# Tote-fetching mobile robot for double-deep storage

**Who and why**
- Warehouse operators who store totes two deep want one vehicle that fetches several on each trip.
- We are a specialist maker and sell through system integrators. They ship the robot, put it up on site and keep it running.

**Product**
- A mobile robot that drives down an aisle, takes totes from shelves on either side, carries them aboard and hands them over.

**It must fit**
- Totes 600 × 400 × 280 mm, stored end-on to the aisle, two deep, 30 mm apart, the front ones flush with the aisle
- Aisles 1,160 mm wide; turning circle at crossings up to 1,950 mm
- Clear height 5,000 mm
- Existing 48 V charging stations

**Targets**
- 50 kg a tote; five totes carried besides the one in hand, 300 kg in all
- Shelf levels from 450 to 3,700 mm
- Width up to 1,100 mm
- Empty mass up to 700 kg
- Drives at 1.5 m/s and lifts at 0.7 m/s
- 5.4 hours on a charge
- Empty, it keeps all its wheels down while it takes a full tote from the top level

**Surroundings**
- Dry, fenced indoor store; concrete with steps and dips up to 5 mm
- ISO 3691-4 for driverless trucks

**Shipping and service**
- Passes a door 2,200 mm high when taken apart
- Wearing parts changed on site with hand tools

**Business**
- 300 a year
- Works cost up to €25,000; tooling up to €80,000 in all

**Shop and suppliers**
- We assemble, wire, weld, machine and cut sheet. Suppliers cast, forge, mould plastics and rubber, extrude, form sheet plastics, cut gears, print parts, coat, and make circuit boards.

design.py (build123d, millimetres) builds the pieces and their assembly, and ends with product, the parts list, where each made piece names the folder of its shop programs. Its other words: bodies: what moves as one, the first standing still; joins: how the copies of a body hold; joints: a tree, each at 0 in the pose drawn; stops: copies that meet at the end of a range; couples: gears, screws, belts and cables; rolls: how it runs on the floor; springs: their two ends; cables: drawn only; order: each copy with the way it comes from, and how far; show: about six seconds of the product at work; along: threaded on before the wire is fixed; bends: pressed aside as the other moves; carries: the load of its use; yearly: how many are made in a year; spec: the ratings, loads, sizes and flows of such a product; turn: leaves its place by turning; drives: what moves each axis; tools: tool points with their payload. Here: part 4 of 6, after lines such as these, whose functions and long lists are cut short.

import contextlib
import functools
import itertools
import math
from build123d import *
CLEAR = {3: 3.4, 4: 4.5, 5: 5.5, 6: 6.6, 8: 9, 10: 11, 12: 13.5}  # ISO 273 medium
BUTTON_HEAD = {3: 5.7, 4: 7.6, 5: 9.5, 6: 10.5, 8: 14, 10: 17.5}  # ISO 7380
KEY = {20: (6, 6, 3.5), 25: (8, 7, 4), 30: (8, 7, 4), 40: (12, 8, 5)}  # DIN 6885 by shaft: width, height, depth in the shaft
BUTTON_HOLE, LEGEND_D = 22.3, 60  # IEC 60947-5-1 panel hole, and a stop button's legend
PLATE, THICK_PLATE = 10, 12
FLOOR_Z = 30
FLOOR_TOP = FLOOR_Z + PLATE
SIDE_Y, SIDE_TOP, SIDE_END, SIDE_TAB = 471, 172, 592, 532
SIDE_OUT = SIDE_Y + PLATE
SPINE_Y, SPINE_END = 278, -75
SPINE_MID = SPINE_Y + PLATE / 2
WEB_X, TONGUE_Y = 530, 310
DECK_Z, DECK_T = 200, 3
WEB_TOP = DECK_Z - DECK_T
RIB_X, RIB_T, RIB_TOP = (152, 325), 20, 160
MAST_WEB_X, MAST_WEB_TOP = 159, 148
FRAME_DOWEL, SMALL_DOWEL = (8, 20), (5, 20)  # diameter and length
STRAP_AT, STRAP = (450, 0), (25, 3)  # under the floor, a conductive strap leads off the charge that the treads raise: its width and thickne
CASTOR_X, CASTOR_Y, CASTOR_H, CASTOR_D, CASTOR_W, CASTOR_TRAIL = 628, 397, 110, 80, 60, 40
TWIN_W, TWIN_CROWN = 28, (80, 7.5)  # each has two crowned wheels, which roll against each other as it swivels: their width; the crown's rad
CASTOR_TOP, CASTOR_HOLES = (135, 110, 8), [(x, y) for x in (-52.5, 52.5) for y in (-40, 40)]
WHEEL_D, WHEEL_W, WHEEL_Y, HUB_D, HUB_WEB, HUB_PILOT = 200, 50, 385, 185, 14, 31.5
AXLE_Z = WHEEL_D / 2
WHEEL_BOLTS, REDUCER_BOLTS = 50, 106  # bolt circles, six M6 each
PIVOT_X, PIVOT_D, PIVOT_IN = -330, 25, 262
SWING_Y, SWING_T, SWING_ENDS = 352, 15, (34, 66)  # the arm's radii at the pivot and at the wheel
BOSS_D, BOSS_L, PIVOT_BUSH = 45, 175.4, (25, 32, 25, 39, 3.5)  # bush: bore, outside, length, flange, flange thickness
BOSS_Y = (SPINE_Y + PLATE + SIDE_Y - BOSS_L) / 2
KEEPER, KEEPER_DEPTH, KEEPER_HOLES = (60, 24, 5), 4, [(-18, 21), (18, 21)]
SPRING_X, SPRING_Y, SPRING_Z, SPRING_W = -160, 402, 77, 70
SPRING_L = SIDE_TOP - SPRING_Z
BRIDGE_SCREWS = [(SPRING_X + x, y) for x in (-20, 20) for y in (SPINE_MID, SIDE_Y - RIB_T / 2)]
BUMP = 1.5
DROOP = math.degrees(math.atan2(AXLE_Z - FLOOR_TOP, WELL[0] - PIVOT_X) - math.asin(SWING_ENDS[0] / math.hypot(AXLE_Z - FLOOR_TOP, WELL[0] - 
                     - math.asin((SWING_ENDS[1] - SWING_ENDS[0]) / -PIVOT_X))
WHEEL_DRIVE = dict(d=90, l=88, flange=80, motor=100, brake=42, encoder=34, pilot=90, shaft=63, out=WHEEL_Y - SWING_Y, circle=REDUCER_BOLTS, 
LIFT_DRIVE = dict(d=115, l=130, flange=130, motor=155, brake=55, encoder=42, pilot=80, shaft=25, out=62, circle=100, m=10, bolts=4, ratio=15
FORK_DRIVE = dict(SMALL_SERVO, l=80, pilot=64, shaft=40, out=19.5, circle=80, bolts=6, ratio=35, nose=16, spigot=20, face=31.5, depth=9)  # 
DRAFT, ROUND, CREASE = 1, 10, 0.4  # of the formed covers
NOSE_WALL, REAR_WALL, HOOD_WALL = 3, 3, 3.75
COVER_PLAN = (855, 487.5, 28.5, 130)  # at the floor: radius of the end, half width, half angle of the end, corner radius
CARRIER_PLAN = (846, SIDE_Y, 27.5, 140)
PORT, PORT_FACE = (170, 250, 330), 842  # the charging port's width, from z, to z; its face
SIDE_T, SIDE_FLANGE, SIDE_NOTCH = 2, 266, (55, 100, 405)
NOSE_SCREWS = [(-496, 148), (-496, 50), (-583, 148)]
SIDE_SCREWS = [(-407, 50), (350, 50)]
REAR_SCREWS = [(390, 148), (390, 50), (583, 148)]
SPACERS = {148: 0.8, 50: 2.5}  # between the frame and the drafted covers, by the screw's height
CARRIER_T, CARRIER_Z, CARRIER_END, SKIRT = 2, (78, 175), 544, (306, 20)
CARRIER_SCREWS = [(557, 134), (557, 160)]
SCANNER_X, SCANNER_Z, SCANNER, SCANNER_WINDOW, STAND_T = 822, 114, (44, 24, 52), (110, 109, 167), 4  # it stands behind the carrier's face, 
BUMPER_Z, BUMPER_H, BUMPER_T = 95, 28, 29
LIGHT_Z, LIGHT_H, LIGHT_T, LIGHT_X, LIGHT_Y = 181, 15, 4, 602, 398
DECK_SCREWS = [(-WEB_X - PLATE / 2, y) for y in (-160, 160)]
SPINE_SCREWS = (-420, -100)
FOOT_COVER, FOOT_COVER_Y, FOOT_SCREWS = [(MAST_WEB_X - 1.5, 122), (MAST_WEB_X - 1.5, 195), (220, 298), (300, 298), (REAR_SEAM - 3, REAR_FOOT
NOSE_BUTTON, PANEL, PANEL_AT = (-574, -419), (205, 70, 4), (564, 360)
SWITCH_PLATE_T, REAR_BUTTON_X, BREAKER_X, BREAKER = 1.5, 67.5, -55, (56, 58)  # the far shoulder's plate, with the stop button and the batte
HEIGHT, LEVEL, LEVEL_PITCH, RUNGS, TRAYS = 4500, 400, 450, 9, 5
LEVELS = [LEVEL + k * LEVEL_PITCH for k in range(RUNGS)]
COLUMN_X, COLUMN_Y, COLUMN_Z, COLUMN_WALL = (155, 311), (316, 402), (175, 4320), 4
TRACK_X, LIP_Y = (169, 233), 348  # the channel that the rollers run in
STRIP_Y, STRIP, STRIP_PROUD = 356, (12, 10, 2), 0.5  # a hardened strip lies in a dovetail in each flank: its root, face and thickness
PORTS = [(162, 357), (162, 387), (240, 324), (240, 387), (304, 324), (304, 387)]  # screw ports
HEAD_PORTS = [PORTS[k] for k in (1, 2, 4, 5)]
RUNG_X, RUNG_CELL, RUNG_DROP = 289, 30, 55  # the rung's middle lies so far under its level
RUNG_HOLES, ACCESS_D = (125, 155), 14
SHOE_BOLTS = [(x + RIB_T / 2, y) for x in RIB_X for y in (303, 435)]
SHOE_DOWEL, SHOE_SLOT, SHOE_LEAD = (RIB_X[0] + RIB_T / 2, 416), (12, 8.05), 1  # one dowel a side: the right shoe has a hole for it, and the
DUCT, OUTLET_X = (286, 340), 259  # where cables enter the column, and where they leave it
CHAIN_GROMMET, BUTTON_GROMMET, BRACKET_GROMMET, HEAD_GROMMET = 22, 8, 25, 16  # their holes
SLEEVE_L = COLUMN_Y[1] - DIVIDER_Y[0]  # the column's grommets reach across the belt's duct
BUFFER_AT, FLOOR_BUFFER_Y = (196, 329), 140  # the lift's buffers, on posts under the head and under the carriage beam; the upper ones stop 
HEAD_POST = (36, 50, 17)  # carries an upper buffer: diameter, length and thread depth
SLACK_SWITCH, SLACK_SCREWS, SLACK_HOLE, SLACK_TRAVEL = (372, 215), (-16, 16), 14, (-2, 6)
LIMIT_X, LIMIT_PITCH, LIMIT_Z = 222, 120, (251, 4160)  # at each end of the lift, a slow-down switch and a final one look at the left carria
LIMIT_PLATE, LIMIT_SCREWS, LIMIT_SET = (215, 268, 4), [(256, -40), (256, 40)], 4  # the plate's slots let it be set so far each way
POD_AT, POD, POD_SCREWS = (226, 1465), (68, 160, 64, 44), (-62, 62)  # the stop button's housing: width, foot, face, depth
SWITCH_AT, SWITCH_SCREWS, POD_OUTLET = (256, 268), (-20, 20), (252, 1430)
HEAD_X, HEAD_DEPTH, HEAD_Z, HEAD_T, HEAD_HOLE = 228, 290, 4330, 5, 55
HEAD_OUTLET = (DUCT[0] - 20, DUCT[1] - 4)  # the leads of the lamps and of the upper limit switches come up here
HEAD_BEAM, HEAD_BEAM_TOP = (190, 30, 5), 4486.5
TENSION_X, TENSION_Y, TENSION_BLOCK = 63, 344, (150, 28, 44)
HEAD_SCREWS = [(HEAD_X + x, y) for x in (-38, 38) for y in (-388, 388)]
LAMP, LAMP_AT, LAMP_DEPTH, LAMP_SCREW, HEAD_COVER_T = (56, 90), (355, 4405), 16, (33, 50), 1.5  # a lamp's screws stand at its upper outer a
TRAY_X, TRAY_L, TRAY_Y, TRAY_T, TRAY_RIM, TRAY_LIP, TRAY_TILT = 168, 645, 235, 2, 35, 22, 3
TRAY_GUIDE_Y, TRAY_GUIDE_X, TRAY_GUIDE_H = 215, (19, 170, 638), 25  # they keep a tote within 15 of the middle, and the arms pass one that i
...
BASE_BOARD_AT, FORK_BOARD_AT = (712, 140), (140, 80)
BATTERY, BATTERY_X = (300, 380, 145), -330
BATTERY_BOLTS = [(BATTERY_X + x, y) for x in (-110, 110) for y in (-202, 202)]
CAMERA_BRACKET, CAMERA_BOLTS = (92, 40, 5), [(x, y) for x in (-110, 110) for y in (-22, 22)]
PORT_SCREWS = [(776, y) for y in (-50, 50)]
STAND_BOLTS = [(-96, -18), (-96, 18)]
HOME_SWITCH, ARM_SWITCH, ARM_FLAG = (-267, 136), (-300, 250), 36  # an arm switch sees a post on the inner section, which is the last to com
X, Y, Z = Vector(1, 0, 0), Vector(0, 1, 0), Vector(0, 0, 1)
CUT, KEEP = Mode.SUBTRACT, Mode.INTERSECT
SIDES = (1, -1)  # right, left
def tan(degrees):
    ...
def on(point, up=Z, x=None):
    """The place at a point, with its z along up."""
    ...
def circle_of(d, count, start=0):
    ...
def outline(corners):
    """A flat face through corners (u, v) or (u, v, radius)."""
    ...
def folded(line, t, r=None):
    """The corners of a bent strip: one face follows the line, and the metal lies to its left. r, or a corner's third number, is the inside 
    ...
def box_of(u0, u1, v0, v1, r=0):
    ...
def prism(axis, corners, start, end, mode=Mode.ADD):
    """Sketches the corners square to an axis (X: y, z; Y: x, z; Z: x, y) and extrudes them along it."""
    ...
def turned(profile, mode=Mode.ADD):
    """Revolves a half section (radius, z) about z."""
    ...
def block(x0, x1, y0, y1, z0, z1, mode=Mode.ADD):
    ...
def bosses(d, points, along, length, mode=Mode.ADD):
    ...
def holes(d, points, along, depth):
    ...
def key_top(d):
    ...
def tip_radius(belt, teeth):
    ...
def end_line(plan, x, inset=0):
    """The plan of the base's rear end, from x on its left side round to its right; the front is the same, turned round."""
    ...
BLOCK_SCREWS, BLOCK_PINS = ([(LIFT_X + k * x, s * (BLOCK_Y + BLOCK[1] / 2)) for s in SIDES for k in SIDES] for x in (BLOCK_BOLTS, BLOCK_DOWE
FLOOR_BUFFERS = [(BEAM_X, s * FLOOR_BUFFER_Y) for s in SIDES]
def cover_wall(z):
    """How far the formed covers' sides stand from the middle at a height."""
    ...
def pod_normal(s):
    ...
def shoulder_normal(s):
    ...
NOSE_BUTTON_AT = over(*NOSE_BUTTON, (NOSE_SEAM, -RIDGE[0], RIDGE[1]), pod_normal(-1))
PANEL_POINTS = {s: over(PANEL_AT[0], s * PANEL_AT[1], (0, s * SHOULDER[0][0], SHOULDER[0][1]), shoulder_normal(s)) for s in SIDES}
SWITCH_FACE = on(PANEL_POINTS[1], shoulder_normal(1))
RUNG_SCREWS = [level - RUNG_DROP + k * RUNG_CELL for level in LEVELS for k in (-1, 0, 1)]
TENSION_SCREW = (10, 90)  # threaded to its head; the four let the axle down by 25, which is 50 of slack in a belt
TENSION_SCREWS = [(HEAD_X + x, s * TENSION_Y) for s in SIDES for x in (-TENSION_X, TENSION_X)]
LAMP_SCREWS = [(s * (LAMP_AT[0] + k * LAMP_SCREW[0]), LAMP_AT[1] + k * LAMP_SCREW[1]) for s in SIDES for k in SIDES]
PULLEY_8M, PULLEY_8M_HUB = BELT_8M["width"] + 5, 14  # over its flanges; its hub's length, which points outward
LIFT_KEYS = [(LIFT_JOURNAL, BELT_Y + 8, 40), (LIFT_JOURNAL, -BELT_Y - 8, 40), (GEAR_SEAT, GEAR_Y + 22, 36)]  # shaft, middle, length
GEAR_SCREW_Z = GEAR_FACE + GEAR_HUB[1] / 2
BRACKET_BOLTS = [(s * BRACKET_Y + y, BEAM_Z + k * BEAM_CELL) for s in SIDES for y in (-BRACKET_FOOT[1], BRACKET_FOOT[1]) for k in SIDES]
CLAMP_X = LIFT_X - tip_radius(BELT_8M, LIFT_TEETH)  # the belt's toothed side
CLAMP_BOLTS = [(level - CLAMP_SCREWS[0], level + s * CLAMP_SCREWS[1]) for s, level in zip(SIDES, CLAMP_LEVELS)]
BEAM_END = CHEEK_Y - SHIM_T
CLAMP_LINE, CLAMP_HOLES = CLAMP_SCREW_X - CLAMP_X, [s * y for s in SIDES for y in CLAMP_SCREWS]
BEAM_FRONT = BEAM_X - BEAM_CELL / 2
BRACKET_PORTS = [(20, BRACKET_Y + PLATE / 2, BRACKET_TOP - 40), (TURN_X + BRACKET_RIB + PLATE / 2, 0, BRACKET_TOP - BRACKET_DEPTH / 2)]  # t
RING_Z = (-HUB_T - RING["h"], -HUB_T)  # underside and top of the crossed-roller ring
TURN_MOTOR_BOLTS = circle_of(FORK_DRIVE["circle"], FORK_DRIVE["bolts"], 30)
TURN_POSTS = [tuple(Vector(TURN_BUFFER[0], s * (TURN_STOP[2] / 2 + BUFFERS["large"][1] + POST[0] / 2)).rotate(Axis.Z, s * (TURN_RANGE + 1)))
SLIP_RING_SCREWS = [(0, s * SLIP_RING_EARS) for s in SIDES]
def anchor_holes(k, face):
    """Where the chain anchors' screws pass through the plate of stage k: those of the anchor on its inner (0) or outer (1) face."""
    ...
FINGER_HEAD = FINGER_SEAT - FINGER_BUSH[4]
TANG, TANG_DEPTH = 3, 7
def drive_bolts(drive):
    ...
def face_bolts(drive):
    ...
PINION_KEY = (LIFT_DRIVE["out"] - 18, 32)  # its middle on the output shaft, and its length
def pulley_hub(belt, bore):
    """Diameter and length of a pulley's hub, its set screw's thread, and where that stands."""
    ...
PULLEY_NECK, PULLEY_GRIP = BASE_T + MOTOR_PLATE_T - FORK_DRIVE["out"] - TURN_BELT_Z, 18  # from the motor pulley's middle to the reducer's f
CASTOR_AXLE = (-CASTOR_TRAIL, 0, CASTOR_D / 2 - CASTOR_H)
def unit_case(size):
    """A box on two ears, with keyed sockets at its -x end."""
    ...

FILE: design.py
def make_slip_ring_shaft():
    """Its square end has a keyed socket on +x."""
    (side, top, end), low, z = SLIP_RING_TAIL, SLIP_RING[1], BRACKET_PORTS[1][2] - FORK_Z
    with BuildPart() as part:
        prism("Z", box_of(-side / 2, side / 2, -side / 2, side / 2, 4), end, top)
        bosses(20, [(0, 0, top)], Z, low + 10 - top)
        bosses(36, [(0, 0, low + 10)], Z, 48)
        block(side / 2 - SOCKET, side / 2, -10, 10, z - 7, z + 11, CUT)
    return part.part


def make_floor_camera():
    with BuildPart() as part:
        unit_case((60, 60, 50))
        turned([(0, 50), (26, 50), (26, 62), (12, 62), (12, 58), (0, 58)])  # lens in its ring of lamps
    return part.part


def make_scanner():
    """Its ears lie along x, and its socket is at the back, on +y."""
    side, case, height = SCANNER
    with BuildPart() as part:
        prism("Z", box_of(-side / 2, side / 2, -side / 2, side / 2, 8), 0, case)
        prism("Z", box_of(-side / 2 - 2 * EAR, side / 2 + 2 * EAR, -10, 10, 3), 0, 2)
        holes(CLEAR[4], [(s * (side / 2 + EAR), 0, 0) for s in SIDES], Z, 2)
        block(-7, 7, side / 2 - SOCKET, side / 2, case / 2 - 6, case / 2 + 6, CUT)
        turned([(0, case), (21, case), (18, height - 5), (20, height - 5), (20, height, 2), (0, height)])
    return part.part


def make_breaker():
    """It stands behind a panel, whose outside is at z = 0; its terminals are on +x."""
    side, depth = BREAKER
    with BuildPart() as part:
        prism("Z", box_of(-side / 2, side / 2, -side / 2, side / 2, 4), -REAR_WALL - depth, -REAR_WALL)
        bosses(22, [(0, 0, -REAR_WALL)], Z, 14)
    return part.part


def make_breaker_handle():
    with BuildPart() as part:
        turned([(11, 0), (19, 0), (19, 12, 2), (0, 12), (0, 10.5), (11, 10.5)])
        prism("Z", box_of(-19, 19, -5, 5, 4), 12, 26)
        holes(6, [(11, -5, 19)], Y, 10)  # for a padlock
    return part.part


def make_battery():
    length, width, height = BATTERY
    with BuildPart() as part:
        prism("Z", box_of(-length / 2, length / 2, -width / 2, width / 2, 8), 0, height)
        prism("Z", box_of(-length / 2 + 20, length / 2 - 20, -width / 2 - 24, width / 2 + 24, 5), 0, 3)
        holes(CLEAR[8], [(x - BATTERY_X, y, 0) for x, y in BATTERY_BOLTS], Z, 3)
        block(length / 2, length / 2 + 14, -82, -34, 12, 36)  # keyed power socket
        for s in SIDES:  # grips
            block(-50, 50, s * (width / 2 - 50), s * (width / 2 - 20), height - 20, height, CUT)
    return part.part


def make_charging_port():
    width, z0, z1 = PORT
    face = PORT_FACE
    with BuildPart() as part:
        block(face - 45, face, 4 - width / 2, width / 2 - 4, z0 + 2, z1 - 2)
        block(face - 22, face, 14 - width / 2, width / 2 - 14, z0 + 12, z1 - 12, CUT)
        for z in (z0 + 28, z1 - 28):  # contact bars
            block(face - 22, face - 14, 22 - width / 2, width / 2 - 22, z - 6, z + 6)
        block(face - 45, face - 41, -65, 65, SHELF_TOP, z0 + 2)
        block(PORT_SCREWS[0][0] - 9, face - 41, -65, 65, SHELF_TOP, SHELF_TOP + 2)
        holes(CLEAR[4], [(x, y, SHELF_TOP) for x, y in PORT_SCREWS], Z, 2)
    return part.part


def make_safety_edge():
    with BuildPart() as part:
        prism("Z", folded(end_line(CARRIER_PLAN, CARRIER_END)[::-1], BUMPER_T), BUMPER_Z - BUMPER_H / 2, BUMPER_Z + BUMPER_H / 2)
        outer = outline(end_line(CARRIER_PLAN, CARRIER_END - 100, -BUMPER_T)).outer_wire()
        fillet([e for e in part.edges() if abs(e.tangent_at(0.5).Z) < 0.1 and outer.distance_to(((e @ 0.5).X, (e @ 0.5).Y, 0)) < 0.01], 11)
    return part.part


def make_light_strip():
    """The strip on the rear right corner; the others are the same, turned over or round."""
    middle = LIGHT_Z * tan(DRAFT)
    with BuildPart() as part:
        with BuildSketch(Plane.XY.offset(-LIGHT_H / 2)):
            add(outline(end_line(COVER_PLAN, 300, middle - LIGHT_H / 2 * tan(DRAFT) - LIGHT_T)))
            add(outline(end_line(COVER_PLAN, 200, middle - LIGHT_H / 2 * tan(DRAFT))), mode=CUT)
        extrude(amount=LIGHT_H)
        block(LIGHT_X, 900, LIGHT_Y, 500, -LIGHT_H, LIGHT_H, KEEP)
    return part.part


def make_control_panel():
    length, width, t = PANEL
    with BuildPart() as part:
        prism("Z", box_of(-length / 2, length / 2, -width / 2, width / 2, width / 2), 0, t)
        chamfer(part.edges().group_by(Axis.Z)[-1], 1.5)
        bosses(BUTTON_HOLE - 0.3, [(0, 0, 0)], -Z, 12)
        prism("Z", box_of(5, 55, -16, 16, 2), t - 0.8, t, CUT)  # display
        bosses(16, [(-70, 0, t), (-36, 0, t), (76, 0, t)], Z, 2)  # buttons
    return part.part


def make_main_switch():
    with BuildPart() as part:
        prism("Z", box_of(-22, 22, -27, 27, 5), 0, 4)
        prism("Z", box_of(-20, 20, -14, 14, 4), 4, 16)
        bosses(26, [(0, 0, 16)], Z, 5)
        prism("Z", box_of(-4, 4, -14, 14, 3), 21, 32)
        holes(CLEAR[4], [(0, y, 0) for y in SWITCH_SCREWS], Z, 4)
        holes(12, [(0, 0, 0)], Z, 2)
    return part.part


LAMP_HOLES = [(s * LAMP_SCREW[0], k * LAMP_SCREW[1]) for s in SIDES for k in SIDES]


def make_warning_lamp():
    """Its lens fills a window of the head cover, whose outside is at z = 0."""
    (u, v), (width, height) = (size + 5 for size in LAMP_SCREW), (size - 0.6 for size in LAMP)
    with BuildPart() as part:
        prism("Z", box_of(-u, u, -v, v, 5), -LAMP_DEPTH, -HEAD_COVER_T)
        prism("Z", box_of(-width / 2, width / 2, -height / 2, height / 2, 6), -HEAD_COVER_T, 0.5)
        holes(4, [(x, y, -HEAD_COVER_T) for x, y in LAMP_HOLES], -Z, 9)
    return part.part


def make_proximity_switch():
    with BuildPart() as part:
        bosses(8, [(0, 0, 0)], -Z, 30)
    return part.part


SLACK_REACH = COLUMN_X[1] - LIFT_X - tip_radius(BELT_8M, LIFT_TEETH) - BELT_8M["back"]  # from the column's rear face to the back of the belt


def make_belt_switch():
    """Its flange lies on the column at z = 0, and its nose goes through the wall; x is upright."""
    with BuildPart() as part:
        prism("Z", box_of(SLACK_SCREWS[0] - 6, SLACK_SCREWS[1] + 6, -10, 10, 3), 0, 3)
        prism("Z", box_of(-11, 11, -10, 10, 2), 0, 36)
        bosses(SLACK_HOLE - 0.3, [(0, 0, 0)], -Z, 14)
        holes(CLEAR[4], [(x, 0, 0) for x in SLACK_SCREWS], Z, 3)
        block(-3.55, 3.55, -3.55, 3.55, -14, 0, CUT)
        block(-4.6, 4.6, -4.6, 4.6, 0, SLACK_TRAVEL[1] - SLACK_TRAVEL[0] + 2, CUT)
    return part.part


def make_belt_switch_plunger():  # its roller is drawn as one with it
    r, collar = 5.5, SLACK_TRAVEL[1]
    with BuildPart() as part:
        block(-3.5, 3.5, -3.5, 3.5, r - SLACK_REACH, collar)
        block(-4.5, 4.5, -4.5, 4.5, collar, collar + 2)
        bosses(2 * r, [(0, -2.5, r - SLACK_REACH)], Y, 5)
    return part.part


def make_stop_body():
    with BuildPart() as part:
        turned([(0, -13), (11, -13), (11, 0), (14.75, 0), (14.75, 11, 1.2), (9.2, 11), (9.2, 4), (0, 4)])
    return part.part


def make_stop_head():
    with BuildPart() as part:
        turned([(0, 9), (9.1, 9), (9.1, 16), (20, 16, 1.5), (20, 32, 9), (0, 32)])
    return part.part


def make_panel_nut():
    with BuildPart() as part:
        turned(box_of(11, 14.5, -10, -4))
    return part.part


def make_stop_contacts():
    with BuildPart() as part:
        prism("Z", box_of(-14.75, 14.75, -14.75, 14.75, 2), -19, -13)
        for s in SIDES:
            block(s * 0.2, s * 10, -19, 19, -38, -19)
    return part.part


def make_stop_legend():
    with BuildPart() as part:
        turned(box_of(BUTTON_HOLE / 2, LEGEND_D / 2, -1, 0))
    return part.part


SERVO_FACE = -FINGER_BLOCK[0]


def make_finger_servo():
    with BuildPart() as part:
        prism("Z", box_of(-14, 14, -11, 11, 4), SERVO_FACE - 62, SERVO_FACE)
        prism("Z", box_of(-8, 8, -FINGER_EARS - 4, FINGER_EARS + 4, 3), SERVO_FACE - 3, SERVO_FACE)
        bosses(FINGER_BUSH[3] + 0.95, [(0, 0, SERVO_FACE)], Z, 3)
        holes(CLEAR[3], [(0, s * FINGER_EARS, SERVO_FACE) for s in SIDES], -Z, 3)
        holes(8.1, [(0, 0, SERVO_FACE + 3)], -Z, 20)
        holes(12.1, [(0, 0, SERVO_FACE - 11.9)], -Z, 5.2)
    return part.part


def make_finger_servo_shaft():
    with BuildPart() as part:
        bosses(12, [(0, 0, SERVO_FACE - 12)], -Z, 5)
        bosses(8, [(0, 0, SERVO_FACE - 12)], Z, FINGER_HEAD - 11.5 - SERVO_FACE + 12)
        block(0.02 - TANG / 2, TANG / 2 - 0.02, -3.7, 3.7, FINGER_HEAD - 12, FINGER_HEAD - 10 + TANG_DEPTH - 1.5)
    return part.part


def make_chain_end():  # the last two links, which hang from z = 0
    width, t = CHAIN
    with BuildPart() as part:
        prism("Y", [(-t / 2, 0, 2), (-t / 2, -CHAIN_END), (t / 2, -CHAIN_END), (t / 2, 0, 2)], -width / 2, width / 2)
        block(3 - t / 2, t / 2 - 3, 10 - width / 2, width / 2 - 10, -CHAIN_END, 0, CUT)
        holes(CLEAR[4], [(-t / 2, s * CHAIN_SCREWS, -20) for s in SIDES], X, t)
    return part.part


CHAIN_R = (CHAIN_X[0] - CHAIN_X[1]) / 2


def make_chain_bend():  # the links that hang in the loop
    width, t = CHAIN
    with BuildPart() as part:
        with BuildSketch():
            add(outline(box_of(CHAIN_R - t / 2, CHAIN_R + t / 2, -width / 2, width / 2)))
            add(outline(box_of(CHAIN_R - t / 2 + 3, CHAIN_R + t / 2 - 3, 10 - width / 2, width / 2 - 10)), mode=CUT)
        revolve(axis=Axis.Y, revolution_arc=180)
    return part.part


@functools.cache
def make_tote():
    length, width, height = TOTE
    x, y = length / 2, width / 2
    with BuildPart() as part:
        prism("Z", box_of(15 - x, x - 15, 15 - y, y - 15, 6), 0, height)
        for z0, z1 in ((12, 17), (34, 38), (height - 30, height - 26), (height - 5, height)):  # rims
            prism("Z", box_of(-x, x, -y, y, 14), z0, z1)
        for low, along, across in ((12, (-262, -232, -120, 0, 120, 232, 262), (-165, -135, -105, 105, 135, 165)), (height - 30, (-176, -60, 60, 176), (-50, 0, 50))):  # ribs
            with BuildSketch(Plane.XY.offset(low)):
                with Locations(*[(u, 0) for u in along]):
                    Rectangle(4, width - 2)
                with Locations(*[(0, v) for v in across]):
                    Rectangle(length - 2, 4)
                Rectangle(length - 32, width - 32)
            extrude(amount=height - low)
        prism("Z", box_of(18 - x, x - 18, 18 - y, y - 18, 4), 4, height, CUT)
    return part.part


# ================================================================ assembly: each piece is placed at the step that puts it in
AT, SCREWS, BODIES, BENCHES = {}, {}, {"chassis": []}, [[]]
JOINS, JOINTS, COUPLES, STOPS, DRIVES, SPRINGS, WHEELS, BENDS = [], [], [], [], [], [], [], []
BUTTONS, SWITCHES = {}, {}
HAND, CORNERS = {1: "right", -1: "left"}, [(end, s) for end in (-1, 1) for s in SIDES]
CAP, BUTTON, SUNK, SET, WASHERED = ("Cap screw", "ISO4762"), ("Button screw", "ISO7380"), ("Sunk screw", "ISO10642"), ("Set screw", "ISO4026"), ("Washer screw", None)
FORK, HOME = Pos(TURN_X, 0, FORK_Z), Location()


def numbers(v):
    return [round(c, 4) for c in Vector(v)]


def axis_of(place):
    return Plane(place).z_dir


def new(name, body, *places):
    """Copies of a piece, on a body."""
    first = len(AT.setdefault(name, []))
    AT[name] += places
    copies = [f"{name}-{k + 1}" for k in range(first, len(AT[name]))]
    BODIES.setdefault(body, []).extend(copies)
    return copies


def step(copies, *moves, **how):
    """Puts copies in; the moves lead from their place outward."""
    if len(moves) == 1:
        how.update({"from": numbers(moves[0].normalized()), "travel": round(moves[0].length)})
    elif moves:
        how["path"] = [numbers(move) for move in moves]
    BENCHES[-1].append({"put": copies, **how})
    return copies


def fit(name, body, places, *moves, **how):
    return step(new(name, body, *(places if isinstance(places, list) else [places])), *moves, **how)


def join(kind, copies, others):
    JOINS.extend([a, b, kind] for a in copies for b in others)


def screws(kind, m, length, body, points, up, frame=HOME, then=(), clear=4):
    """Screws whose heads point along up; they are lifted so far clear of their holes, and then is their further way out."""
    name, places = f"{kind[0]} M{m}x{length}", [frame * on(p, up) for p in points]
    SCREWS[name] = (kind[1], m, length)
    return fit(name, body, places, axis_of(places[0]) * (length + clear), *then)


@contextlib.contextmanager
def bench(name, *moves):
    """What is fitted in here is built aside, and goes in as one."""
    BENCHES.append([])
    yield
    BENCHES[0].append({"group": name, "steps": BENCHES.pop()})
    step(["@" + name], *moves)


def joint(name, carrier, at, axis, kind="hinge", **more):
    """The joint that moves the body of the same name."""
    JOINTS.append({"name": name, "type": kind, "on": carrier, "moves": name, "at": numbers(at), "axis": numbers(axis), **more})


def bearing(size, inner_body, outer_body, place, way):
    rings = new(f"Bearing {size} inner ring", inner_body, place) + new(f"Bearing {size} outer ring", outer_body, place)
    return step(rings, way)


def geared_servo(kind, drive, name, body, output_body, place, way, output_place=None):
    """A servo with its reducer. Its output turns with output_body; its rotor is a body of its own. Gives what driven takes as its servo."""
    fixed = [new(f"{kind} {part}", body, place)[0] for part in ("stator", "reducer", "encoder", "brake")]
    output, rotor = new(f"{kind} output", output_body, output_place or place), new(f"{kind} rotor", f"{name} rotor", place)
    step(fixed + output + rotor, way)
    return dict(name=f"{name} rotor", body=body, output=output_body, place=place, ratio=drive["ratio"], between=rotor + output, by=fixed[:1] + rotor)


def driven(axis_name, servo, axis, **rating):
    joint(servo["name"], servo["body"], servo["place"].position, axis)
    COUPLES.append({"follows": servo["name"], "drive": servo["output"], "ratio": servo["ratio"], "between": servo["between"], "unit": True})
    DRIVES.append({"joint": axis_name, "by": servo["by"], **rating})


def key(d, length, body, place, z):
    return fit(f"Key {KEY[d][0]}x{KEY[d][1]}x{length}", body, place * Pos(key_top(d) - KEY[d][1], 0, z), Plane(place).x_dir * 12)


def pulley(name, belt, bore, body, place, way):
    """A pulley, with the set screw that bears on its key."""
    _, _, m, z = pulley_hub(belt, bore)
    copy, length = fit(name, body, place, way), {6: 10, 4: 5}[m]
    screws(SET, m, length, body, [(key_top(bore) + length, 0, z)], X, place)
    return copy


def dowels(size, body, points, up, seats, frame=HOME):
    """Dowels that are pressed into their seats, one each, and point along up."""
    places = [frame * on(p, up) for p in points]
    for pin, seat in zip(fit(f"Dowel {size[0]}x{size[1]}", body, places, up * (size[1] + 10)), itertools.cycle(seats)):
        join("press", [pin], [seat])


def switch(body, points, looks, way, seat, frame=HOME):
    """Proximity switches with their faces at the points; they are screwed in from way, and locked by a nut from the other end or the same. seat is how far behind the face the nut bears, and which way it stands."""
    places, (depth, side) = [frame * on(p, looks) for p in points], seat
    fit("Proximity switch", body, places, way * 40)
    fit("Lock nut M8", body, [place * on((0, 0, -depth), Z * side) for place in places], looks * side * 30)
    return places


def unit(name, body, place, length, screw=8):
    """An electrical unit on its two screws."""
    fit(name, body, place, axis_of(place) * 120)
    screws(CAP, 4, screw, body, [(s * (length / 2 + EAR), 0, 2) for s in SIDES], Z, place)


def board(name, body, place):
    fit(f"Standoff M3x{BOARD_LIFT}", body, [place * Pos(x, y, 0) for x, y in BOARD_HOLES], Z * 30)
    fit(name, body, place * Pos(0, 0, BOARD_LIFT), Z * 120)
    screws(CAP, 3, 6, body, [(x, y, BOARD_LIFT + BOARD[2]) for x, y in BOARD_HOLES], Z, place)


def stop_button(name, face):
    """An emergency stop in a panel 3 thick."""
    place, out = face * Pos(0, 0, 1), axis_of(face)
    fit("Stop legend", "chassis", place, out * 40)
    parts = step(new("Stop button body", "chassis", place) + new("Stop button head", name, place), out * 60)
    fit("Panel nut", "chassis", place, out * -30)
    fit("Stop button contacts", "chassis", place, out * -30)
    joint(name, "chassis", place.position, -out, "slide", range=[0, 5], holds_by=parts[::-1])
    return place


# ---------------------------------------------------------------- 1. the frame, its castors and bumpers
def build_frame():
    floor = fit("Floor plate", "chassis", HOME)
    webs = fit("Cross web", "chassis", [Pos(end * (WEB_X + PLATE / 2), 0, 0) for end in (-1, 1)], Z * 200)
    mast_web = fit("Mast web", "chassis", Pos(MAST_WEB_X, 0, 0), Z * 200)
    join("weld", webs + mast_web, floor)
    for s in SIDES:
        ribs = fit("Mast rib", "chassis", [on((x + RIB_T * (s < 0), 0, 0), Z, X * s) for x in RIB_X], Z * 200)
        front, rear = (fit(name, "chassis", Pos(0, s * SPINE_MID, 0), Z * 200) for name in ("Front spine", "Rear spine"))
        side = fit("Side plate", "chassis", Pos(0, s * (SIDE_Y + PLATE / 2), 0), Y * s * 100)
        join("weld", ribs + front + rear + side, floor)
        join("weld", ribs + webs + fit("Bridge lug", "chassis", Pos(SPRING_X, s * (SIDE_Y - RIB_T / 2), 0), Z * 100), side)
        join("weld", ribs[:1], mast_web)
        join("weld", front, webs[:1])
        join("weld", rear, webs[1:] + ribs[1:])
    for end, s in CORNERS:
        gusset = fit("Castor gusset", "chassis", on((0, s * (TONGUE_Y - PLATE / 2), 0), Z, X * end), Z * 200)
        plate = fit("Castor plate", "chassis", on((end * CASTOR_X, s * CASTOR_Y, CASTOR_H + THICK_PLATE / 2), Z * end * s, X * end), Z * 200)
        join("weld", gusset, floor + plate)
        join("weld", gusset + plate, [webs[end > 0]])
    for end, s in CORNERS:
        name, top = f"{'front' if end < 0 else 'rear'} {HAND[s]} castor", Pos(end * CASTOR_X, s * CASTOR_Y, CASTOR_H)
        twins = {f"{name} {HAND[k]} wheel": top.position + CASTOR_AXLE + Y * k * (CASTOR_W - TWIN_W) / 2 for k in SIDES}
        wheels = [new("Castor wheel", twin, on(at, Y))[0] for twin, at in twins.items()]
        step(new("Castor top", "chassis", top) + new("Castor fork", name, top) + wheels, X * end * 250)
        for k in SIDES:
            screws(CAP, 10, 20, "chassis", [(x, y, -CASTOR_TOP[2]) for x, y in CASTOR_HOLES if y * k > 0], -Z, top, (Y * k * 12, X * end * 250))
        joint(name, "chassis", top.position, Z)
        for (twin, at), wheel in zip(twins.items(), wheels):
            joint(twin, name, at, Y)
            WHEELS.append([twin, wheel])
    fit("Earthing strap", "chassis", Pos(*STRAP_AT, 0), X * 500)
    screws(CAP, 6, 10, "chassis", [(*STRAP_AT, FLOOR_Z - STRAP[1])], -Z)
    for end in (-1, 1):
        frame, stand = on((0, 0, 0), Z, X * end), on((end * SCANNER_X, 0, 0), Z, X * end)
        fit("Scanner stand", "chassis", stand, Z * 200)
        screws(CAP, 6, 12, "chassis", [(x, y, FLOOR_TOP + STAND_T) for x, y in STAND_BOLTS], Z, stand)
        unit("Laser scanner", "chassis", stand * on((0, 0, SCANNER_Z), Z, Y), SCANNER[0], 6)
        fit("Bumper carrier", "chassis", frame, X * end * 350)
        for s in SIDES:
            screws(BUTTON, 5, 10, "chassis", [(x, s * (SIDE_Y - CARRIER_T), z) for x, z in CARRIER_SCREWS], -Y * s, frame)


# ---------------------------------------------------------------- 2. the wheel units
def build_wheel_unit(s):
    arm, wheel, out = f"{HAND[s]} swing arm", f"{HAND[s]} wheel", Y * s
    pivot, spring = Vector(PIVOT_X, 0, AXLE_Z), Vector(SPRING_X, s * SPRING_Y, SPRING_Z)
    with bench(f"{HAND[s]} wheel unit", Z * 250):
        plate = fit("Swing arm", arm, Pos(pivot + out * (SWING_Y + SWING_T / 2)))
        boss = fit("Pivot boss", arm, on(pivot + out * BOSS_Y, out), out * 120)
        join("weld", boss + fit("Spring seat", arm, on(spring, Z, X * s), out * 60), plate)
        for y, way in ((BOSS_Y, -out), (BOSS_Y + BOSS_L, out)):
            join("press", fit("Pivot bush", arm, on(pivot + out * y, way), way * 40), boss)
        face = on((0, s * SWING_Y, AXLE_Z), out, -X)
        servo = geared_servo("Wheel", WHEEL_DRIVE, wheel, arm, wheel, face, out * -80)
        screws(CAP, 6, 25, arm, [(x, y, SWING_T) for x, y in drive_bolts(WHEEL_DRIVE)], Z, face)
        hub = on((0, s * WHEEL_Y, AXLE_Z), out, -X)
        with bench(wheel, out * 80):
            centre, tread = fit("Wheel hub", wheel, hub), fit("Wheel tread", wheel, hub, in_place="poured")  # it is injected round the hub
        join("overmould", tread, centre)
        screws(CAP, 6, 25, wheel, [(x, y, HUB_WEB) for x, y in circle_of(WHEEL_BOLTS, 6)], Z, hub)
        lower = fit("Large buffer", arm, Pos(spring), Z * 80)
    fit("Pivot pin", "chassis", on(pivot + out * PIVOT_IN, out, Z), out * -230)
    fit("Pin keeper", "chassis", Pos(pivot + out * (SPINE_Y - KEEPER[2] / 2)), Z * 100)
    screws(CAP, 6, 16, "chassis", [pivot + (u, s * (SPINE_Y - KEEPER[2]), v) for u, v in KEEPER_HOLES], -out)
    coil = fit("Wheel spring", "chassis", Pos(spring), Z * 150)
    with bench(f"{HAND[s]} spring bridge", Z * 100):
        fit("Spring bridge", "chassis", on((SPRING_X, 0, SIDE_TOP), Z, X * s))
        upper = fit("Large buffer", "chassis", on(spring + Z * SPRING_L, -Z), Z * -30)
    screws(CAP, 6, 35, "chassis", [(x, s * y, SIDE_TOP + THICK_PLATE) for x, y in BRIDGE_SCREWS], Z)
    joint(arm, "chassis", pivot + out * SWING_Y, Y, range=[-BUMP, round(DROOP, 2)])
    joint(wheel, arm, hub.position, Y)
    driven(wheel, servo, Y, rated=34, peak=100, speed=974, brake=True)  # its driver and its brake slow it with 40 N m at most, so that the totes stay on their trays
    STOPS.extend([{"joint": arm, "at": -BUMP, "between": lower + upper}, {"joint": arm, "at": round(DROOP, 2), "between": plate + ["Floor plate-1"]}])
    SPRINGS.append({"copy": coil[0], "from": [arm, numbers(spring)], "to": ["chassis", numbers(spring + Z * SPRING_L)]})
    WHEELS.append([wheel, *tread])


# ---------------------------------------------------------------- 3. the lift's drive
def build_lift_drive():
    centre, pulleys = Vector(LIFT_X, 0, LIFT_Z), {}
    dowels(FRAME_DOWEL, "chassis", [(x, y, FLOOR_Z) for x, y in BLOCK_PINS], Z, ["Floor plate-1"])
    with bench("lift shaft", Z * 200):
        axis, seat = on(centre, Y, MESH), on(centre + Y * GEAR_Y, Y, MESH)
        shaft = fit("Lift shaft", "lift shaft", axis)
        key(GEAR_SEAT, LIFT_KEYS[2][2], "lift shaft", axis, LIFT_KEYS[2][1])
        gear = fit("Lift gear", "lift shaft", seat, Y * 200)
        screws(SET, 6, 10, "lift shaft", [(key_top(GEAR_SEAT) + 10, 0, GEAR_SCREW_Z)], X, seat)
        for s, (d, z, length) in zip(SIDES, LIFT_KEYS):
            place = on(centre + Y * s * BLOCK_Y, Y * s, X * s)
            join("press", bearing(6206, "lift shaft", "chassis", place, Y * s * 100)[:1], shaft)
            fit("Bearing block", "chassis", place, Y * s * 100)
            key(d, length, "lift shaft", axis, z)
            pulleys[s] = pulley("Lift pulley", BELT_8M, d, "lift shaft", on(centre + Y * s * BELT_Y, -Y * s, MESH), Y * s * 80)
    screws(CAP, 10, 90, "chassis", [(x, y, LIFT_Z + BLOCK_SHOULDER) for x, y in BLOCK_SCREWS], Z)
    with bench("lift motor", MESH * 10, Z * 250):
        face, output, seat = on(LIFT_MOTOR_AT, Y, -X), on(LIFT_MOTOR_AT, Y, MESH), on(LIFT_MOTOR_AT + Y * (GEAR_Y - LIFT_MOTOR_AT.Y), Y, MESH)
        fit("Lift motor bracket", "chassis", HOME)
        servo = geared_servo("Lift", LIFT_DRIVE, "lift", "chassis", "lift pinion", face, Y * -160, output)
        screws(CAP, 10, 25, "chassis", [(x, y, LIFT_BRACKET_T) for x, y in drive_bolts(LIFT_DRIVE)], Z, face)
        key(LIFT_DRIVE["shaft"], PINION_KEY[1], "lift pinion", output, PINION_KEY[0])
        pinion = fit("Lift pinion", "lift pinion", seat, Y * 60)
        screws(SET, 6, 10, "lift pinion", [(key_top(LIFT_DRIVE["shaft"]) + 10, 0, GEAR_SCREW_Z)], X, seat)
    dowels(FRAME_DOWEL, "chassis", [(x, y, FLOOR_Z) for x, y in LIFT_BRACKET_DOWELS], Z, ["Floor plate-1"])
    for pair, way in ((LIFT_BRACKET_BOLTS[:2], (X * -62, Z * 250)), (LIFT_BRACKET_BOLTS[2:], (Z * 250,))):  # the front two go in under the shaft, and the driver passes between it and the reducer
        screws(BUTTON, 8, 20, "chassis", [(x, y, FLOOR_TOP + LIFT_BRACKET_T) for x, y in pair], Z, then=way, clear=1)
    fit("Gear guard", "chassis", HOME, Z * 200)
    screws(CAP, 6, 10, "chassis", [(x, y, FLOOR_TOP + GUARD_T) for x, y in GEAR_GUARD_SCREWS], Z)
    switch("chassis", [(MAST_WEB_X - 8, *HOME_SWITCH)], -X, -X, (8 + PLATE, -1))
    buffers = fit("Lift buffer", "chassis", [Pos(x, y, FLOOR_TOP) for x, y in FLOOR_BUFFERS], Z * 30)
    STOPS.append({"joint": "lift", "at": LIFT_RANGE[0], "between": ["Carriage beam-1", buffers[0]]})
    joint("lift shaft", "chassis", centre, Y)
    joint("lift pinion", "chassis", LIFT_MOTOR_AT, Y)
    COUPLES.append({"follows": "lift pinion", "drive": "lift shaft", "ratio": -GEAR_TEETH / PINION_TEETH, "between": pinion + gear})
    driven("lift", servo, Y, rated=2200, peak=4900, speed=800, brake=True)
    return pulleys


# ---------------------------------------------------------------- 4. the electrics of the base
def build_electrics():
    with bench("floor camera", Z * 200):
        fit("Camera bracket", "chassis", HOME)
        unit("Floor camera", "chassis", on((0, 0, WEB_TOP - CAMERA_BRACKET[2]), -Z, X), 60, 6)
    screws(CAP, 6, 12, "chassis", [(x, y, FLOOR_TOP + CAMERA_BRACKET[2]) for x, y in CAMERA_BOLTS], Z)
    fit("Battery", "chassis", Pos(BATTERY_X, 0, FLOOR_TOP), Z * 200)
    screws(CAP, 8, 12, "chassis", [(x, y, FLOOR_TOP + 3) for x, y in BATTERY_BOLTS], Z)
    fit("Electronics plate", "chassis", HOME, Z * 100)
    screws(CAP, 5, 16, "chassis", [(x, y, SHELF_TOP) for x, y in SHELF_SCREWS], Z)
    fit("Charging port", "chassis", HOME, Z * 150)
    screws(CAP, 4, 8, "chassis", [(x, y, SHELF_TOP + 2) for x, y in PORT_SCREWS], Z)
    for name, (size, places) in UNITS.items():
        for x, y in places:
            unit(name, "chassis", Pos(x, y, SHELF_TOP), size[0])
    board("Base board", "chassis", Pos(*BASE_BOARD_AT, SHELF_TOP))
    fit("Foot cover", "chassis", HOME, X * -10, Z * 250)
    screws(BUTTON, 5, 10, "chassis", [(FOOT_COVER[0][0], y, z) for y, z in FOOT_SCREWS], -X)

# ---------------------------------------------------------------- 5. the mast
def build_mast():
    for k, s in enumerate(SIDES):
        dowels(FRAME_DOWEL, "chassis", [(SHOE_DOWEL[0], s * SHOE_DOWEL[1], RIB_TOP - FRAME_DOWEL[1] / 2)], Z, [f"Mast rib-{2 * k + 1}"])
    with bench("mast", Z * 300):
        fit("Right column", "chassis", HOME)
        fit("Rung", "chassis", [Pos(RUNG_X, 0, level - RUNG_DROP) for level in LEVELS], Y * -100)
        for s in SIDES:
            if s < 0:
                fit("Left column", "chassis", HOME, Y * -100)
            screws(CAP, 8, 25, "chassis", [(RUNG_X, s * (COLUMN_Y[0] + COLUMN_WALL), z) for z in RUNG_SCREWS], Y * s)
            fit("Track strip", "chassis", [on((x + way * STRIP_PROUD, s * STRIP_Y, 0), Z, X * way) for x, way in zip(TRACK_X, SIDES)], Z * COLUMN_Z[1])
            fit(f"{HAND[s].title()} mast shoe", "chassis", HOME, Z * -60)
            screws(SUNK, 8, 35, "chassis", [(x, s * y, RIB_TOP) for x, y in PORTS], -Z)
        for hole, s, (x, z) in ((CHAIN_GROMMET, 1, (OUTLET_X, CHAIN_EXIT_Z)), (BUTTON_GROMMET, 1, POD_OUTLET), (BUTTON_GROMMET, -1, POD_OUTLET), (BUTTON_GROMMET, -1, SWITCH_AT)):
            join("snap", fit(f"Grommet {hole}", "chassis", on((x, s * COLUMN_Y[1], z), Y * s), Y * s * (SLEEVE_L + 10)), [f"{HAND[s].title()} column-1"])
        for end, level in zip(("lower", "upper"), LIMIT_Z):
            fit("Limit switch plate", "chassis", Pos(0, -COLUMN_Y[0], level), Y * 30)
            screws(CAP, 4, 8, "chassis", [(x, LIMIT_PLATE[2] - COLUMN_Y[0], level + z) for x, z in LIMIT_SCREWS], Y)
            SWITCHES[end] = switch("chassis", [(LIMIT_X, 2.5 - CHEEK_Y, level + s * LIMIT_PITCH / 2) for s in SIDES], -Y, Y, (CHEEK_Y - 2.5 - COLUMN_Y[0] + LIMIT_PLATE[2], -1))
    screws(WASHERED, 10, 35, "chassis", [(x, s * y, COLUMN_Z[0]) for s in SIDES for x, y in SHOE_BOLTS], Z)


# ---------------------------------------------------------------- 6. the carriage, the head and the belts
def build_carriage():
    plates = {}
    with bench("carriage", Z * (COLUMN_Z[1] - CHEEK_OUTLINE[0][1] + 50)):
        beam = fit("Carriage beam", "lift", Pos(BEAM_X, 0, BEAM_Z))
        for s in SIDES:
            out, middle = Y * s, s * (CHEEK_Y + CHEEK_T / 2)
            dowels(SMALL_DOWEL, "lift", [(BEAM_X + x, s * (BEAM_END - SMALL_DOWEL[1] / 2), BEAM_Z + z) for x, z in BEAM_DOWELS], out, beam)
            fit("Carriage shim", "lift", Pos(BEAM_X, s * (BEAM_END + SHIM_T / 2), BEAM_Z), out * 60)
            plates[s] = fit("Carriage plate", "lift", Pos(0, middle, 0), out * 60)
            screws(CAP, 10, 40, "lift", [(BEAM_X, s * CHEEK_OUT, BEAM_Z + k * BEAM_CELL) for k in (-1, 0, 1)], out)
            for level, x, z, pin_z in zip(("lower", "upper"), ROLLER_X, ROLLER_Z, SIDE_ROLLER_Z):
                name, place = f"{level} {HAND[s]} guide roller", on((x, s * (ROLLER_Y + ROLLER_W / 2), z), out)
                step(new("Guide roller stud", "lift", place) + new("Guide roller", name, place), out * 60)
                fit("Nut M12", "lift", on((x, s * CHEEK_Y, z), -out), out * -30)
                joint(name, "lift", place.position, Y)
                name, place = f"{level} {HAND[s]} side roller", on((SIDE_ROLLER_X, middle, pin_z), X)
                step(new("Side roller bearing", "lift", place) + new("Side roller", name, place), out * 60)
                join("press", fit("Dowel 8x50", "lift", on((CHEEK_FRONT, middle, pin_z), X), X * -60), plates[s])
                joint(name, "lift", place.position, X)
        with bench("fork bracket", X * -100):
            table = fit("Bracket table", "lift", Pos(TURN_X, 0, BRACKET_TOP + TABLE_T))
            ribs = fit("Bracket rib", "lift", [Pos(TURN_X + end * BRACKET_RIB, 0, BRACKET_TOP) for end in (-1, 1)], Z * -80)
            arms = fit("Bracket arm", "lift", [Pos(0, s * BRACKET_Y, 0) for s in SIDES], Z * -160)
            join("weld", ribs + arms + fit("Turn stop", "lift", FORK, Z * 60), table)
            join("weld", ribs, arms)
            for s, arm in zip(SIDES, arms):
                join("weld", fit("Bracket foot", "lift", Pos(BEAM_FRONT, s * BRACKET_Y, 0), X * 60), [arm])
        for s in SIDES:
            fit("Large buffer", "lift", FORK * on((TURN_BUFFER[0], s * TURN_STOP[2] / 2, TURN_BUFFER[1]), Y * s), Y * s * 30)
        for at, way, plate in zip(BRACKET_PORTS, (Y, X), (arms[:1], ribs[1:])):
            join("snap", fit(f"Grommet {BRACKET_GROMMET}", "lift", on(at, way), way * 20), plate)
        screws(WASHERED, 8, 50, "lift", [(BEAM_X + BEAM_CELL / 2, y, z) for y, z in BRACKET_BOLTS], X)
    joint("lift", "chassis", (sum(TRACK_X) / 2, 0, CLAMP_Z), Z, "slide", range=list(LIFT_RANGE))
    return plates


def build_head(pulleys, plates):
    centre, buffers, idlers = Vector(HEAD_X, 0, IDLER_Z), [], {}
    with bench("head", Z * 120):
        beam = fit("Head beam", "chassis", HOME)
        for s in SIDES:
            plate = fit(f"{HAND[s].title()} head plate", "chassis", HOME, Y * s * 120)
            join("weld", plate, beam)
            join("snap", fit(f"Grommet {HEAD_GROMMET}", "chassis", Pos(HEAD_OUTLET[0], s * HEAD_OUTLET[1], COLUMN_Z[1] + HEAD_T), Z * 20), plate)
            post = on((BUFFER_AT[0], s * BUFFER_AT[1], COLUMN_Z[1]), -Z)
            fit("Head post", "chassis", post, Z * -30)
            screws(BUTTON, 8, 20, "chassis", [(0, 0, -HEAD_T)], -Z, post)
            buffers += fit("Large buffer", "chassis", post * Pos(0, 0, HEAD_POST[1]), Z * -30)
    STOPS.append({"joint": "lift", "at": LIFT_RANGE[1], "between": plates[1] + buffers[:1]})
    screws(CAP, 8, 25, "chassis", [(x, s * y, COLUMN_Z[1] + HEAD_T) for s in SIDES for x, y in HEAD_PORTS], Z)
    with bench("idler axle", Z * -18, X * -250):
        axle = fit("Idler axle", "chassis", on(centre, Y))
        for s in SIDES:
            name, out = f"{HAND[s]} lift idler", Y * s
            fit("Tension block", "chassis", on(centre + out * TENSION_Y, out, X * s), out * 90)
            screws(SET, 6, 6, "chassis", [centre + (0, s * TENSION_Y, IDLER_BAR / 2 + 6)], Z)
            with bench(name, out * 60):
                idlers[s] = fit("Lift idler", name, on(centre + out * BELT_Y, out))
                for way in (-out, out):
                    inner, outer = bearing(6005, "chassis", name, on(centre + out * BELT_Y + way * PULLEY_8M / 2, -way), way * 30)
                    join("press", [inner], axle)
                    join("press", [outer], idlers[s])
            join("snap", fit("Circlip 25", "chassis", on(centre + out * (BELT_Y + PULLEY_8M / 2), out), out * 20), axle)
            joint(name, "chassis", centre + out * BELT_Y, Y)
    for x, y in TENSION_SCREWS:
        fit("Nut M10", "chassis", on((x, y, HEAD_BEAM_TOP - HEAD_BEAM[2]), -Z), Y * -y / 4, Z * -40, X * (x - HEAD_X) * 3)  # locks the tension screw to the beam
    fit("Tension screw", "chassis", [Pos(x, y, HEAD_BEAM_TOP) for x, y in TENSION_SCREWS], Z * (TENSION_SCREW[1] + 4))
    for s in SIDES:
        belt = fit("Lift belt", "chassis", on((LIFT_X, s * BELT_Y, LIFT_Z), Y, Z), in_place="threaded")[0]
        # The belt's ends stay in the channel. A slackened clamp goes through the window onto an end's edge, its draw screw is tightened there, and it follows the belt to its place.
        for end, level, bolts in zip(("upper", "lower"), CLAMP_LEVELS, CLAMP_BOLTS):
            with bench(f"{end} {HAND[s]} belt clamp", Z * (CLAMP_Z - level), Y * s * -90):
                place = on((CLAMP_X, s * CHEEK_OUT, level), Y * s, X)
                fit("Clamp plate", "lift", place)
                clamp = fit("Lift belt clamp", "lift", place, Y * s * 70)
                screws(CAP, 6, 25, "lift", [(CLAMP_LINE, 0, CLAMP_DRAW[2])], -Z, place)
            screws(CAP, 8, 50, "lift", [(CLAMP_SCREW_X, s * CHEEK_Y, z) for z in bolts], -Y * s, then=(Y * s * -40, X * 800))
        name, place = f"{HAND[s]} belt switch", on((COLUMN_X[1], s * SLACK_SWITCH[0], SLACK_SWITCH[1]), X, Z)
        _, plunger = step(new("Belt switch", "chassis", place) + new("Belt switch plunger", name, place), X * 50)
        screws(CAP, 4, 8, "chassis", [(x, 0, 3) for x in SLACK_SCREWS], Z, place)
        joint(name, "chassis", place.position, -X, "slide", range=list(SLACK_TRAVEL), holds_by="load")
        BENDS.append([belt, plunger])
        COUPLES.append({"follows": f"{HAND[s]} lift idler", "drive": "lift shaft", "between": idlers[s] + pulleys[s], "belt": belt})
    COUPLES.append({"follows": "lift shaft", "drive": "lift", "ratio": 360 / (LIFT_TEETH * BELT_8M["pitch"]), "between": pulleys[-1] + clamp, "belt": belt})
    fit("Standoff M5x12", "chassis", [Pos(x, y, HEAD_BEAM_TOP) for x, y in HEAD_SCREWS], Z * 30)
    with bench("head cover", Z * 200):
        fit("Head cover", "chassis", HOME)
        for end in (-1, 1):
            x = HEAD_X + end * HEAD_DEPTH / 2
            fit("Warning lamp", "chassis", [on((x, s * LAMP_AT[0], LAMP_AT[1]), X * end) for s in SIDES], X * end * -40, Z * -150)
            screws(BUTTON, 4, 8, "chassis", [(x, y, z) for y, z in LAMP_SCREWS], X * end)
    screws(BUTTON, 5, 8, "chassis", [(x, y, HEIGHT) for x, y in HEAD_SCREWS], Z)


# ---------------------------------------------------------------- 7. covers, buttons and trays
def column_button(s, under):
    """The stop button on a column's side, over a sheet that is so thick."""
    pod = on((POD_AT[0], s * (COLUMN_Y[1] + under), POD_AT[1]), Y * s, -X * s)
    with bench(f"{HAND[s]} button housing", Y * s * 100):
        fit("Button housing", "chassis", pod)
        stop_button(f"{HAND[s]} column stop button", pod * Pos(0, 0, POD[3]))
    screws(CAP, 4, 10 + under, "chassis", [(0, y, 6) for y in POD_SCREWS], Z, pod)


def close_base():
    for k, s in enumerate(SIDES):
        for x, z in NOSE_SCREWS + REAR_SCREWS:
            join("glue", fit(f"Spacer 5x{SPACERS[z]}", "chassis", on((x, s * SIDE_OUT, z), Y * s), Y * s * 20), [f"Side plate-{k + 1}"])
        fit(f"{HAND[s].title()} side cover", "chassis", HOME, Z * 4, Y * s * 300)
        screws(BUTTON, 5, 10, "chassis", [(x, s * (SIDE_OUT + SIDE_T), z) for x, z in SIDE_SCREWS], Y * s)
    for end, name, places in ((-1, "Nose cover", NOSE_SCREWS), (1, "Rear cover", REAR_SCREWS)):
        with bench(name.lower(), Z * 400):
            cover = fit(name, "chassis", HOME)
            for s in SIDES:
                join("glue", fit("Light strip", "chassis", on((0, 0, LIGHT_Z), Z * end * s, X * end), Vector(end, s, 0) * 40), cover)
            if end < 0:
                BUTTONS["nose"] = stop_button("nose stop button", on(NOSE_BUTTON_AT, pod_normal(-1)))
            else:
                face, up = on(PANEL_POINTS[-1], shoulder_normal(-1)), shoulder_normal(1)
                fit("Switch plate", "chassis", SWITCH_FACE, up * 40)
                fit("Breaker", "chassis", SWITCH_FACE * Pos(BREAKER_X, 0, 0), up * -40)
                fit("Breaker handle", "chassis", SWITCH_FACE * Pos(BREAKER_X, 0, SWITCH_PLATE_T), up * 30)
                BUTTONS["rear"] = stop_button("rear stop button", SWITCH_FACE * Pos(REAR_BUTTON_X, 0, 0))
                fit("Control panel", "chassis", face, axis_of(face) * 40)
                fit("Panel nut", "chassis", face * Pos(0, 0, 1), axis_of(face) * -30)
        for s in SIDES:
            screws(BUTTON, 5, 12, "chassis", [(x, s * cover_wall(z - BUTTON_HEAD[5] / 2), z) for x, z in places], Y * s)
        join("glue", fit("Safety edge", "chassis", on((0, 0, 0), Z, X * end), X * end * 350), [f"Bumper carrier-{1 + (end > 0)}"])
    fit("Deck plate", "chassis", HOME, Z * 100)
    screws(BUTTON, 5, 16, "chassis", [(x, y, DECK_Z) for x, y in DECK_SCREWS + [(x, s * SPINE_MID) for s in SIDES for x in SPINE_SCREWS]], Z)
    column_button(-1, 0)
    knob = on((SWITCH_AT[0], -COLUMN_Y[1], SWITCH_AT[1]), -Y, X)
    fit("Main switch", "chassis", knob, Y * -60)
    screws(CAP, 4, 8, "chassis", [(0, y, 4) for y in SWITCH_SCREWS], Z, knob)


def build_trays():
    for level in LEVELS[:TRAYS]:
        edge, bolts = Pos(TRAY_X, 0, level), [(y, level - RUNG_DROP + k * RUNG_CELL) for y in RUNG_HOLES for k in SIDES]
        with bench(f"tray at {level}", Z * 80, X * 700):
            tray = fit("Tray", "chassis", edge * Rot(0, TRAY_TILT, 0))
            join("weld", fit("Tray guide", "chassis", [edge * Rot(0, TRAY_TILT, 0) * on((0, 0, TRAY_GUIDE_H / 2), Z * s, X) for s in SIDES], Z * 60), tray)
            for s in SIDES:
                arm = fit(f"{HAND[s].title()} tray arm", "chassis", edge, Z * -100)
                nuts = fit("Weld nut M6", "chassis", [on((RUNG_X + RUNG_CELL / 2 + TRAY_ARM_T, s * y, z), X) for y, z in bolts], X * 10, Z * -150)
                join("weld", tray + nuts, arm)
        screws(WASHERED, 6, 40, "chassis", [(RUNG_X - RUNG_CELL / 2, s * y, z) for s in SIDES for y, z in bolts], -X, then=(Z * -7, X * -750))
        join("rests", fit("Tote", "chassis", edge * Rot(0, TRAY_TILT, 0) * Pos(TOTE_X, 0, 0), Z * 60, X * 700), tray)


# ---------------------------------------------------------------- 8. the fork
STAGES = ["turn", "arms", "middle stage", "inner stage"]  # the bodies that carry the wall and the three sections


def build_turntable():
    pulley_copy = fit("Ring pulley", "lift", FORK, Z * 60)
    place = FORK * Pos(0, 0, RING_Z[0])
    step(new("Slewing outer ring", "lift", place) + new("Slewing inner ring", "turn", place), Z * 60)
    screws(CAP, 5, 35, "lift", [(x, y, RING_Z[1] - RING_SINK) for x, y in circle_of(RING["outer"], RING["bolts"])], Z, FORK)
    fit("Fork hub", "turn", FORK, Z * 60)
    with bench("fork base", Z * 100):
        base = fit("Fork base", "turn", FORK)
        seat = FORK * Pos(-TURN_C, 0, BASE_T)
        dowels(FRAME_DOWEL, "turn", [(x, y, -BASE_T) for x, y in JACK_DOWELS], Z, base, seat)
        with bench("turn motor", Z * 80):
            face, wheel = seat * on((0, 0, MOTOR_PLATE_T), -Z, Y), FORK * on((-TURN_C, 0, TURN_BELT_Z), Z, Y)
            fit("Turn motor plate", "turn", seat)
            servo = geared_servo("Fork", FORK_DRIVE, "turn", "turn", "turn pulley", face, Z * 80)
            screws(SUNK, 5, 16, "turn", [(x, y, 0) for x, y in TURN_MOTOR_BOLTS], -Z, seat)
            small = fit("Motor pulley", "turn pulley", wheel, Z * -60)
            screws(CAP, 5, 25, "turn pulley", [(x, y, PULLEY_NECK - PULLEY_GRIP) for x, y in face_bolts(FORK_DRIVE)], -Z, wheel)
        belt = fit("Turn belt", "turn", FORK * on((0, 0, TURN_BELT_Z), Z, -X), in_place="threaded")[0]  # endless: with the motor slid in, it hangs slack on this pulley, and drops round the ring pulley as the base comes down
        fit("Stop post", "turn", [FORK * on((x, y, 0), -Z) for x, y in TURN_POSTS], Z * -20)
        screws(CAP, 10, 25, "turn", [(x, y, BASE_T) for x, y in TURN_POSTS], Z, FORK)
        SWITCHES["turn"], = switch("turn", [(TURN_SWITCH_X, 0, TURN_STOP[3] + 2)], -Z, Z, (BASE_T - TURN_STOP[3] - 2, -1), FORK)
        for s in SIDES:
            dowels(SMALL_DOWEL, "turn", [(x, s * (WALL_OUT - SMALL_DOWEL[1]), BASE_T / 2) for x in WALL_DOWELS], Y * s, base, FORK)
    screws(CAP, 5, 30, "turn", [(x, y, BASE_T) for x, y in circle_of(RING["inner"], RING["bolts"])], Z, FORK)
    screws(CAP, 4, JACK_SCREW, "turn", [(x - FRAME_DOWEL[0] / 2 - JACK_SCREW, y, MOTOR_PLATE_T / 2) for x, y in JACK_DOWELS], -X, seat)  # they tension the belt to 750 N a strand
    screws(WASHERED, 6, 20, "turn", [(x, y, MOTOR_PLATE_T) for x, y in MOTOR_PLATE_SCREWS], Z, seat)
    step(new("Slip ring", "turn", FORK) + new("Slip ring shaft", "lift", FORK), Z * 130)
    screws(CAP, 4, 10, "turn", [(x, y, BASE_T + 3) for x, y in SLIP_RING_SCREWS], Z, FORK)
    stay = FORK * Pos(0, 0, TABLE_TOP - TABLE_T - STAY_T)
    fit("Slip ring stay", "lift", stay, Z * -100)
    screws(CAP, 4, 10, "lift", [(x, y, 0) for x, y in STAY_SCREWS], -Z, stay, (Z * -80,))
    joint("turn", "lift", FORK.position, Z, range=[-TURN_RANGE, TURN_RANGE])
    joint("turn pulley", "turn", face.position, Z)
    COUPLES.append({"follows": "turn pulley", "drive": "turn", "between": small + pulley_copy, "belt": belt})
    driven("turn", servo, Z, rated=86, peak=170, speed=120, brake=True)  # its driver limits the current to this peak, which is 1480 N in the belt


def build_anchor(s, k, face):
    """The chain anchor on the inner (0) or outer (1) face of plate k. On the inner section it goes in from below, once that is in its runners."""
    body, up = STAGES[k], Y * s * (2 * face - 1)
    y, back = (s * (SECTION_Y[k] + SECTION_T * side) for side in (face, 1 - face))
    z, name = LOOP_Z[k - 2 * face], f"{HAND[s]} chain anchor {k + 1}"
    to_rail = Z * math.copysign(1, RAIL_Z - z)
    place = FORK * on((ANCHOR_X[face], y, z), up, to_rail.cross(up))
    with bench(name, Z * -80 if k == 3 else up * 30):
        fit("Chain anchor", body, place)
        for end in (-1, 1):  # the draw nut behind the lug tensions the chain, and its bolt does not turn
            bolt = place * on((end * ANCHOR[0] / 2, 0, LOOP_LIFT), X * end)
            way = axis_of(bolt)
            with bench(f"{name}, {'first' if end < 0 else 'second'} bolt", way * 20):
                fit("Chain bolt", body, bolt)
                fit("Nut M4", body, bolt, way * -25)
            fit("Nut M4", body, bolt * on((0, 0, -ANCHOR_LUG[0]), -Z), way * -9, to_rail * -20)
    screws(SUNK, 4, 16, body, [(x, back, z) for x, z in anchor_holes(k, face)], -up, FORK)
